We fit out flameproof electrical enclosures for plants where cables run in steel pipe.
We need a cable gland that leads one round, unarmoured cable from the pipe into the enclosure.

1. Volume: 10,000 a year. Aim for a making cost of €9 or less each.
2. Entry: our walls are at least 10 mm thick, tapped M20 x 1.5 right through. At least 5 turns and 8 mm of thread must engage, as IEC 60079-1 asks of the flame path.
3. Pipe: couplings have a female G1/2 thread to ISO 228. We want at least 8 full turns on the gland.
4. Cables: any sheath diameter from 7 to 11 mm, with one stock item.
5. Explosion: the tightened gland must hold 30 bar from the enclosure for 10 seconds.
6. Spare entries: the gland arrives closed, and must hold the same 30 bar with no cable in it.
7. Pull: the cable, clamped outside as well, may slip no more than 6 mm under 55 N.
8. Fitting: standard spanners. The metal must bear 20 N·m when screwed into the wall and 12 N·m when tightened on the cable. The sheath mustn't be cut or twisted.
9. Side load: 400 N across the axis at the pipe end.
10. Earthing: the gland bonds pipe to enclosure and carries 500 A for one second.
11. Environment: -40 to +100 °C, IP68. We put a flat gasket between gland and wall where IP68 is needed.
12. Room: no more than 65 mm out from the wall, and within a 33 mm circle, because entries sit close together.
13. Mass: 130 g at most. We ship glands in bulk with each enclosure.

# The design

**What the brief turns into**

1. *Forces.* With the usual torque factor of 0.2, 20 N·m on M20 pulls with 20 / (0.2 × 0.020) = 5 kN. On an M18 compression thread, 12 N·m pushes with 12 / (0.2 × 0.018) = 3.3 kN. An explosion pushes on a 16.5 mm seal chamber with 3 MPa × 214 mm² = 640 N, so the spanner sets the metal's strength. The side load bends the gland at the wall.

**One metal line from pipe to wall**

2. *Two threaded pieces.* The body screws into the wall and holds the seal. The nipple presses the seal and carries the pipe on its other end. A separate gland nut and pipe union would let the pipe be turned freely, but it adds another hexagon (4 mm) and another thread (about 8 mm). The gland would then stand 69 mm out instead of 57 mm, over the limit of 65 mm.

3. *Brass C360, nickel plated.* It cuts fast, conducts well and needs no heat treatment. Stainless steel is stronger, but slower to cut and dearer, which works against the cost aim. Every thread stays bare nickel, so that the earth path is unbroken.

4. *A round barrel with a thin hexagon.* The barrel is 21 mm across and 14.5 mm long, and the hexagon 4 mm thick. Running the 27 mm hexagon along the whole barrel would save some turning, but adds about 277 mm² × 14.5 mm of brass, or 34 g. That makes 157 g, over the limit. A 30 mm hexagon measures 34.6 mm over sharp corners, outside the 33 mm circle. At 27 mm, with corners turned to 29.5 mm, it fits. The 26.8 mm collar gives the wall or gasket a flat ring about 3.4 mm wide. It is 5 mm thick, which puts the seat 3 mm from the wall face. A 3 mm collar would make the gland 2 mm shorter, but the 1 mm left there would yield at full tightening.

**A flame path that starts under the collar**

5. *Entry thread.* It is 15 mm long. Relief and chamfers leave 12.1 mm of full thread, or 8 turns, starting 1.9 mm under the collar. A 10 mm wall therefore engages 8.1 mm, or 5.4 turns.

6. *Conduit thread.* Of its 19 mm, 16.1 mm is full thread: 8.9 turns.

**Closing rubber on a 7 mm cable and on an 11 mm one**

7. *A seal with a removable insert.* One sleeve that lets an 11 mm cable through would have to close by more than 4 mm in diameter on a 7 mm cable, and a wall of some 2.4 mm would fold and crumple. So the seal has an 11.6 mm bore for cables of 9 to 11.5 mm, and an insert with a 9 mm bore serves 6.5 to 9 mm. Neither bore closes by more than 2.6 mm. Two beads on the insert snap into grooves in the seal.

8. *Silicone of 60 Shore A.* It stays elastic from -40 to +100 °C. Neoprene is cheaper, but stiffens near -40 °C.

9. *A smooth chamber.* The seal is 16.4 mm across and 11 mm long, in a chamber of 16.5 × 10 mm. Once squeezed by 1 mm it lies wholly in the chamber, clear of the female thread. A shallow groove round its middle makes it swell inward.

**Thrust without twist, and a place to stop**

10. *M18 x 1.5 compression thread.* Its lead angle is 1.6°, well under the friction angle of plated brass, so it holds the squeeze without a lock.

11. *Anti-friction ring.* A nose turning on bare rubber would twist the seal and the sheath. A stainless ring with a PTFE coat lies between them. The nose's flat face, 12.6 to 15.6 mm across, is 66 mm², so 3.3 kN presses with 50 MPa. A solid PTFE ring would flow under that.

12. *A stop cone.* The nipple's 45° thread chamfer lands on a 45° cone at the chamber's mouth after 5.45 mm, or 3.6 turns. With the disc out, that leaves 5.55 mm for the seal; round a cable, the rubber fills its room before that. The faces meet from 16.5 to 18 mm across, less what the thread's groove takes away. The same cone leads seal and ring into the chamber.

13. *A disc for spare entries.* A 9 mm pin in the seal would rely on the rubber's grip alone against 3 MPa × 64 mm² = 190 N. A flat stainless disc behind the seal is backed by the ring and nipple. The gland arrives hand tight on it; a spare entry gets 1.5 turns more.

14. *Cable passage.* The bore is 12 mm, with wider flared mouths. The flares, and the cones that narrow to the bore, lie at 30° to the axis.

**How 10,000 a year are made**

- Body: turned from round bar at both ends, flats milled, tumbled, nickel plated. Chamber, seat, stop cone and female thread are cut in one chucking, so they run true. Threads end in reliefs.
- Nipple: sawn from 22 mm hexagon bar, so its flats need no milling; turned at both ends, tumbled, plated.
- Seal and insert: compression moulded. Grooves and beads are 0.4 to 0.5 mm deep, shallow enough to strip from the mould.
- Disc and ring: cut from 1 mm stainless strip, tumbled to remove burrs. The disc is blackened, the ring PTFE coated.
- Bought parts: none in the gland. The wall gasket is the customer's.

**Putting it together**

1. Stand the body with its barrel up.
2. Push the seal to its seat and snap in the insert.
3. Drop in the disc, then the ring.
4. Screw in the nipple until it squeezes the seal by 1 mm.

On site the fitter first unscrews the nipple, tips out ring and disc, pulls out the insert for cables over 9 mm, puts the ring back and starts the nipple again. Once the body is tight in the wall, the cable is fed through and the nipple tightened. The pipe is coupled last, with a spanner holding the nipple.

**Check against the brief**

1. Volume and cost: not costed; pieces and assembly must be priced against the €9 before release. Free-cutting brass, hexagon bar for the nipple, and strip parts serve the aim.
2. Entry: met as drawn, 8.1 mm and 5.4 turns in a 10 mm wall, against 8 mm and 5 turns. The margin is only 0.1 mm, so relief and chamfer together must be held to 2 mm at most, and the back of a 10 mm wall's hole mustn't be countersunk, which the buyer has yet to confirm.
3. Pipe: met, 8.9 turns where 8 are asked.
4. Cables: 6.5 to 11.5 mm by size; sealing to be tested at both ends of each bore.
5. 30 bar with a cable: to be tested.
6. 30 bar on a spare entry: to be tested, after the extra 1.5 turns.
7. Pull: to be tested.
8. Spanners: met, 27 and 22 mm are standard sizes. Torque: to be tested, both on the brass and on the stop cone, which bears on a cut thread. Lengthwise, the most heavily loaded brass lies between seat and entry relief. It carries 5 + 3.3 kN, against a yield of about 140 MPa. Under a 3 mm collar it would be 1.45 mm thick, with about 78 mm², and see 107 MPa on average. But that section slopes by 50°, so part of the load shears it: √(69² + 3 × 82²) = 158 MPa, past yield. The 5 mm collar gives about 171 mm² and 49 MPa, or 85 MPa if all of it shears. Round an 11.5 mm cable the rubber also presses outward, with up to 3.3 kN / 110 mm² = 30 MPa. That stretches the 2.25 mm barrel wall with 30 × 8.25 / 2.25 = 110 MPa, before the thrust is added. The full sum is still to be worked out, and the barrel thickened if it passes yield. Twist and cuts on the sheath are to be tested.
9. Side load: to be tested, together with full tightening. 400 N × 57 mm = 23 N·m. If the collar took no share, the same ring of brass (171 mm² × 8.5 mm / 2 = 727 mm³) would see 31 MPa on top of its 49 MPa. That makes 80 MPa, or 139 MPa in pure shear, which is barely under yield. The collar must therefore be clamped firmly to the wall. With a 3 mm collar the sum would be 107 + 66 = 173 MPa, past yield.
10. Earthing: met by calculation for the brass; the contact in the threads is to be tested. The least section is the 80 mm² in the nipple's relief, between its hexagon and the compression thread; 500 A for a second warms it by about 1 K.
11. Temperature and IP68: to be tested, the latter with the gasket.
12. Room: met, 57 mm out of 65, plus any gasket, and 29.5 mm across in the 33 mm circle.
13. Mass: met, 123 g of 130 g.

To change before release:

- A full-size seal may push a small lip past the ring's rim, where the gap is 0.15 mm. If the lip tears or leaks at 30 bar, the ring must fit the chamber more closely.
- On every cable the seal is tight before the stop. At 12 N·m the rubber would extrude and might let an explosion past. A lower fitting torque must be found for each cable size, by test at 30 bar and under the pull, and set in the fitting instructions.

Trade-offs I accept:

- On the thickest cable only about 3.3 turns of the compression thread engage, against 5.4 at the stop. That thread isn't the flame path, but it carries the side load, so the 400 N must be tested on that cable too.
- Nothing swivels, and the fitter must choose whether the insert stays in.

design.py (build123d, millimetres) builds the pieces and their assembly, and ends with product, the parts list, where each made piece names the folder of its shop programs. Its other words: bodies: what moves as one, the first standing still; joins: how the copies of a body hold; joints: a tree, each at 0 in the pose drawn; stops: copies that meet at the end of a range; followers: pushed along until they touch; springs: their two ends; order: each copy with the way it comes from, and how far; show: about six seconds of the product at work; stands: false if it is held, hung or bolted down; mounted: what a wall, door or bench holds; comes_out: pulls right out; part_of: the larger machine; yearly: how many are made in a year; spec: the ratings, loads, sizes and flows of such a product.

FILE: design.py
"""Flameproof cable gland with an M20 x 1.5 entry and a male G1/2 conduit thread, for cables of 6.5 to 11.5 mm."""
from math import radians, tan

from build123d import *


BRASS = "brass C360"
STAINLESS = "stainless steel 304"

# Threads
ENTRY_D, ENTRY_PITCH, ENTRY_L = 20, 1.5, 15  # M20 x 1.5 to IEC 60423: 8 full turns, for a tapped wall of 10 or more
CONDUIT_D, CONDUIT_PITCH, CONDUIT_L = 20.955, 1.814, 19  # G1/2 to ISO 228, into a pipe coupling
PRESS_D, PRESS_PITCH, PRESS_L = 18, 1.5, 15.8  # M18 x 1.5 to ISO 965; self-locking, it holds the squeeze
ENTRY_RELIEF_D, CONDUIT_RELIEF_D, PRESS_RELIEF_D = 18, 18.5, 15.7
RELIEF_W, RELIEF_CHAMFER, THREAD_CHAMFER = 1.5, 0.4, 1

# Cable passage
BORE_D, BORE_CHAMFER = 12, 0.3
ENTRY_MOUTH_D, CONDUIT_MOUTH_D, FLARE = 15, 15.5, 0.8
ENTRY_MOUTH_L, CONDUIT_MOUTH_L = 10, 15
LEAD_IN = 30  # degrees to the axis, on every cone that a cable's end meets

# Hexagons, for spanners to ISO 272
BODY_AF, BODY_CORNERS, BODY_HEX_CHAMFER = 27, 29.5, 1
NIPPLE_AF, NIPPLE_CORNERS = 22, 23.5
HEX_T, HEX_CHAMFER, UNDER_FLATS = 4, 0.5, 0.2

# Body, from the barrel's mouth
BARREL_D, BARREL_L, BARREL_FILLET, BARREL_CHAMFER = 21, 14.5, 1.5, 0.3
COLLAR_D, COLLAR_T = BODY_AF - UNDER_FLATS, 5  # thick enough to back the seat at full tightening
CHAMBER_D, CHAMBER_L = 16.5, 10  # smooth, and as wide as the crests of the female thread
SEAT_Z, SEAT_FILLET = 20.5, 0.5
UNDERCUT_D, UNDERCUT_W = 18.2, 1.3  # the female thread runs out in it
STOP_CONE = (UNDERCUT_D - CHAMBER_D) / 2  # at 45 degrees: leads seal and ring into the chamber, and stops the nipple
CHAMBER_Z = SEAT_Z - CHAMBER_L
SOCKET_L = CHAMBER_Z - STOP_CONE - UNDERCUT_W
COLLAR_Z = BARREL_L + HEX_T
WALL_Z = COLLAR_Z + COLLAR_T
BODY_L = WALL_Z + ENTRY_L

# Nipple, from the conduit end
NIPPLE_FACE_D = NIPPLE_AF - UNDER_FLATS
NOSE_D, NOSE_L = PRESS_D - 2 * THREAD_CHAMFER, 3.2
NOSE_CHAMFER = 0.2
PRESS_Z = CONDUIT_L + HEX_T
NOSE_Z = PRESS_Z + PRESS_L
NIPPLE_L = NOSE_Z + NOSE_L

# Seal and its insert, of 60 Shore A
SEAL_D, SEAL_L, SEAL_EDGE_R = CHAMBER_D - 0.1, 11, 0.5
SEAL_BORE = 11.6  # for cables of 9 to 11.5
GROOVE_R, GROOVE_DEPTH = 0.8, 0.5
INSERT_BORE, INSERT_L = 9, 8  # for cables of 6.5 to 9
BEAD_R, BEAD_H, BEAD_SPACING = 0.8, 0.4, 4
SEAL_PRELOAD = 1  # hand tight on the blanking disc as delivered

# Blanking disc and anti-friction ring
WASHER_D, DISC_T, RING_T = CHAMBER_D - 0.3, 1, 1

# Places along the axis, and the nipple's travel
AXIS_H = BODY_AF / 2
DISC_X = NIPPLE_L + RING_T
SEAL_X = DISC_X + DISC_T
SEAT_X = SEAL_X + SEAL_L - SEAL_PRELOAD
BODY_X = SEAT_X - SEAT_Z
TRAVEL = BODY_X + CHAMBER_Z - NOSE_Z + (CHAMBER_D - NOSE_D) / 2  # to the stop, where the seal is 5.55 long with the disc out
TIGHT = 360 * TRAVEL / PRESS_PITCH
TURNS_OFF, TURNS_BLANKED = 4, 1.5  # from hand tight: back to free the nipple, on to seal a spare entry


def ramp(rise):
    """The length of a lead-in cone that rises so much a side."""
    return rise / tan(radians(LEAD_IN))


def rim(part, d, z):
    """The circular edge of diameter d at height z."""
    return [e for e in part.edges().filter_by(GeomType.CIRCLE) if abs(e.radius - d / 2) + abs(e.arc_center.Z - z) < 0.01]


def hexagon(z, flats, corners, face_d, front_chamfer):
    """A spanner hexagon that starts at z, with its corners turned off and chamfered."""
    with BuildPart() as part:
        with BuildSketch(Plane.XZ):
            Polygon((0, z), (face_d / 2, z), (corners / 2, z + front_chamfer), (corners / 2, z + HEX_T - HEX_CHAMFER),
                    (face_d / 2, z + HEX_T), (0, z + HEX_T), align=None)
        revolve(axis=Axis.Z)
        with BuildSketch(Plane.XY.offset(z)):
            RegularPolygon(flats / 2, 6, major_radius=False)
        extrude(amount=HEX_T, mode=Mode.INTERSECT)
    return part.part


def stud(shoulder, d, length, relief_d):
    """A male thread that stands on the plane of a shoulder, with its relief and lead-in chamfer."""
    with BuildPart() as part:
        with BuildSketch(Plane.XZ):
            Polygon((0, 0), (relief_d / 2, 0), (relief_d / 2, RELIEF_W), (d / 2, RELIEF_W), (d / 2, length), (0, length), align=None)
        revolve(axis=Axis.Z)
        chamfer(rim(part, d, RELIEF_W), RELIEF_CHAMFER)
        chamfer(rim(part, d, length), THREAD_CHAMFER)
    return shoulder * part.part


def passage(end, mouth_d, mouth_l, length):
    """The cable bore that runs in from the plane of an end face, with its wider, flared mouth."""
    cone = ramp((mouth_d - BORE_D) / 2)
    with BuildPart() as part:
        with BuildSketch(Plane.XZ):
            Polygon((0, 0), (mouth_d / 2 + FLARE, 0), (mouth_d / 2, ramp(FLARE)), (mouth_d / 2, mouth_l),
                    (BORE_D / 2, mouth_l + cone), (BORE_D / 2, length), (0, length), align=None)
        revolve(axis=Axis.Z)
    return end * part.part


def beads(middle):
    """The two round beads that key the insert into the seal's bore, about height middle."""
    with BuildPart() as part:
        with Locations((0, 0, middle - BEAD_SPACING / 2), (0, 0, middle + BEAD_SPACING / 2)):
            Torus(SEAL_BORE / 2 + BEAD_H - BEAD_R, BEAD_R)
    return part.part


def make_body():
    """Screws into the enclosure up to its collar, and holds the seal in a smooth chamber, on a flat seat."""
    with BuildPart() as body:
        with BuildSketch():
            Circle(BARREL_D / 2)
        extrude(amount=BARREL_L)
        add(hexagon(BARREL_L, BODY_AF, BODY_CORNERS, COLLAR_D, BODY_HEX_CHAMFER))
        with BuildSketch(Plane.XY.offset(COLLAR_Z)):
            Circle(COLLAR_D / 2)
        extrude(amount=COLLAR_T)
        add(stud(Plane.XY.offset(WALL_Z), ENTRY_D, ENTRY_L, ENTRY_RELIEF_D))
        add(passage(Plane((0, 0, BODY_L), z_dir=(0, 0, -1)), ENTRY_MOUTH_D, ENTRY_MOUTH_L, BODY_L), mode=Mode.SUBTRACT)
        with BuildSketch(Plane.XZ):
            Polygon((0, 0), (PRESS_D / 2, 0), (PRESS_D / 2, SOCKET_L), (UNDERCUT_D / 2, SOCKET_L),
                    (UNDERCUT_D / 2, SOCKET_L + UNDERCUT_W), (CHAMBER_D / 2, CHAMBER_Z), (CHAMBER_D / 2, SEAT_Z), (0, SEAT_Z), align=None)
        revolve(axis=Axis.Z, mode=Mode.SUBTRACT)
        fillet(rim(body, CHAMBER_D, SEAT_Z), SEAT_FILLET)
        fillet(rim(body, BARREL_D, BARREL_L), BARREL_FILLET)
        chamfer(rim(body, BARREL_D, 0) + rim(body, PRESS_D, 0), BARREL_CHAMFER)
        chamfer(rim(body, BORE_D, SEAT_Z), BORE_CHAMFER)
    return body.part


def make_nipple():
    """Presses the seal with its nose, and carries the pipe on its other end."""
    with BuildPart() as nipple:
        add(hexagon(CONDUIT_L, NIPPLE_AF, NIPPLE_CORNERS, NIPPLE_FACE_D, HEX_CHAMFER))
        add(stud(Plane((0, 0, CONDUIT_L), z_dir=(0, 0, -1)), CONDUIT_D, CONDUIT_L, CONDUIT_RELIEF_D))
        add(stud(Plane.XY.offset(PRESS_Z), PRESS_D, PRESS_L, PRESS_RELIEF_D))
        with BuildSketch(Plane.XY.offset(NOSE_Z)):
            Circle(NOSE_D / 2)
        extrude(amount=NOSE_L)
        add(passage(Plane.XY, CONDUIT_MOUTH_D, CONDUIT_MOUTH_L, NIPPLE_L), mode=Mode.SUBTRACT)
        chamfer(rim(nipple, NOSE_D, NIPPLE_L), NOSE_CHAMFER)
        chamfer(rim(nipple, BORE_D, NIPPLE_L), BORE_CHAMFER)
    return nipple.part


def make_seal():
    """Squeezed lengthwise, the sleeve swells inward from its groove and grips the cable."""
    with BuildPart() as seal:
        with BuildSketch():
            Circle(SEAL_D / 2)
            Circle(SEAL_BORE / 2, mode=Mode.SUBTRACT)
        extrude(amount=SEAL_L)
        fillet(seal.edges().filter_by(GeomType.CIRCLE), SEAL_EDGE_R)
        with Locations((0, 0, SEAL_L / 2)):
            Torus(SEAL_D / 2 - GROOVE_DEPTH + GROOVE_R, GROOVE_R, mode=Mode.SUBTRACT)
        add(beads(SEAL_L / 2), mode=Mode.SUBTRACT)
    return seal.part


def make_seal_insert():
    """Thickens the seal for thin cables, and is pulled out for thick ones."""
    with BuildPart() as insert:
        with BuildSketch(Plane.XZ):
            Polygon((INSERT_BORE / 2 + FLARE, 0), (SEAL_BORE / 2, 0), (SEAL_BORE / 2, INSERT_L), (INSERT_BORE / 2 + FLARE, INSERT_L),
                    (INSERT_BORE / 2, INSERT_L - ramp(FLARE)), (INSERT_BORE / 2, ramp(FLARE)), align=None)
        revolve(axis=Axis.Z)
        add(beads(INSERT_L / 2))
    return insert.part


def make_blanking_disc():
    """Shuts the gland until a cable is fitted."""
    with BuildPart() as disc:
        with BuildSketch():
            Circle(WASHER_D / 2)
        extrude(amount=DISC_T)
    return disc.part


def make_ring():
    """The nipple slips on the PTFE coat of this ring, so that the seal isn't twisted."""
    with BuildPart() as ring:
        with BuildSketch():
            Circle(WASHER_D / 2)
            Circle(BORE_D / 2, mode=Mode.SUBTRACT)
        extrude(amount=RING_T)
    return ring.part


def on_axis(x):
    """Lays a piece along +x, with a flat of its hexagon down."""
    return Location(Plane((x, 0, AXIS_H), x_dir=(0, 1, 0), z_dir=(1, 0, 0)))


def thread(male, d, pitch, start, end):
    return {"male": male, "d": d, "pitch": pitch, "from": [0, 0, start], "to": [0, 0, end]}


if __name__ == "__main__":
    assembly = Compound(children=[
        on_axis(BODY_X) * make_body(),  # Body-1
        on_axis((SEAL_X + SEAT_X - SEAL_L) / 2) * make_seal(),  # Seal-1
        on_axis((SEAL_X + SEAT_X - INSERT_L) / 2) * make_seal_insert(),  # Seal insert-1
        on_axis(DISC_X) * make_blanking_disc(),  # Blanking disc-1
        on_axis(NIPPLE_L) * make_ring(),  # Anti-friction ring-1
        on_axis(0) * make_nipple(),  # Nipple-1
    ])

product = {
    "name": "Flameproof cable gland M20 with G1/2 conduit thread",
    "yearly": 10000,
    "pieces": {
        "Body": {"folder": "body", "material": BRASS, "finish": "nickel",
                 "threads": [thread(True, ENTRY_D, ENTRY_PITCH, BODY_L, WALL_Z + RELIEF_W),
                             thread(False, PRESS_D, PRESS_PITCH, 0, SOCKET_L)]},
        "Nipple": {"folder": "nipple", "material": BRASS, "finish": "nickel",
                   "threads": [thread(True, CONDUIT_D, CONDUIT_PITCH, 0, CONDUIT_L - RELIEF_W),
                               thread(True, PRESS_D, PRESS_PITCH, NOSE_Z, PRESS_Z + RELIEF_W)]},
        "Seal": {"folder": "seal", "material": "silicone", "finish": "grey rubber"},
        "Seal insert": {"folder": "seal_insert", "material": "silicone", "finish": "grey rubber"},
        "Blanking disc": {"folder": "blanking_disc", "material": STAINLESS, "finish": "blackened steel"},
        "Anti-friction ring": {"folder": "ring", "material": STAINLESS, "finish": "black paint"},
    },
    "bodies": {"body": ["Body-1", "Seal-1", "Seal insert-1"], "nipple": ["Nipple-1"],
               "washers": ["Anti-friction ring-1", "Blanking disc-1"]},
    "joins": [["Seal insert-1", "Seal-1", "snap"]],
    "joints": [
        {"name": "tighten", "type": "screw", "on": "body", "moves": "nipple", "at": [BODY_X, 0, AXIS_H], "axis": [1, 0, 0],
         "pitch": PRESS_PITCH, "range": [-360 * TURNS_OFF, TIGHT], "comes_out": True},
        # Ring and disc are two loose pieces. They tip out once the nipple is off, and only the ring goes back with a cable
        {"name": "squeeze", "type": "slide", "on": "body", "moves": "washers", "at": [DISC_X, 0, AXIS_H], "axis": [1, 0, 0],
         "range": [BODY_X - SEAL_X, TRAVEL], "comes_out": True},
    ],
    "stops": [{"joint": "tighten", "at": TIGHT, "between": ["Nipple-1", "Body-1"]}],
    "followers": [{"joint": "squeeze", "between": ["Anti-friction ring-1", "Nipple-1"], "toward": -1}],
    # The rubber is its own spring. It is drawn at its free length, half its squeeze into each face that presses it
    "springs": [{"copy": "Seal-1", "from": ["washers", [SEAL_X, 0, AXIS_H]], "to": ["body", [SEAT_X, 0, AXIS_H]]}],
    "order": [{"put": ["Body-1"]},
              *[{"put": [copy], "from": [-1, 0, 0], "travel": BODY_L}
                for copy in ("Seal-1", "Seal insert-1", "Blanking disc-1", "Anti-friction ring-1", "Nipple-1")]],
    "show": [{"move": {"tighten": -360 * (TURNS_OFF - 1)}, "seconds": 2}, {"move": {"tighten": 360 * TURNS_BLANKED}, "seconds": 3},
             {"move": {"tighten": 0}, "seconds": 1}],
    "stands": False,
    "mounted": ["Body-1"],
    "part_of": "flameproof enclosure",
    "spec": {
        "size": [BODY_X + BODY_L, BODY_CORNERS, BODY_AF], "grams": 123,
        "ip": 68,
        "mates": [["Body-1", "gland M20"], ["Nipple-1", "G1/2"]],
        "work": [{"drive": "tighten", "by": "hand", "out": "squeeze", "travel": TRAVEL}],  # on a spanner
        "loads": [{"joint": "tighten", "newton_metres": 12}, {"in": "Body-1", "bar": 30},
                  {"on": "Nipple-1", "newtons": 400, "way": [0, 0, -1], "at": [0, 0, AXIS_H]}],
    },
}
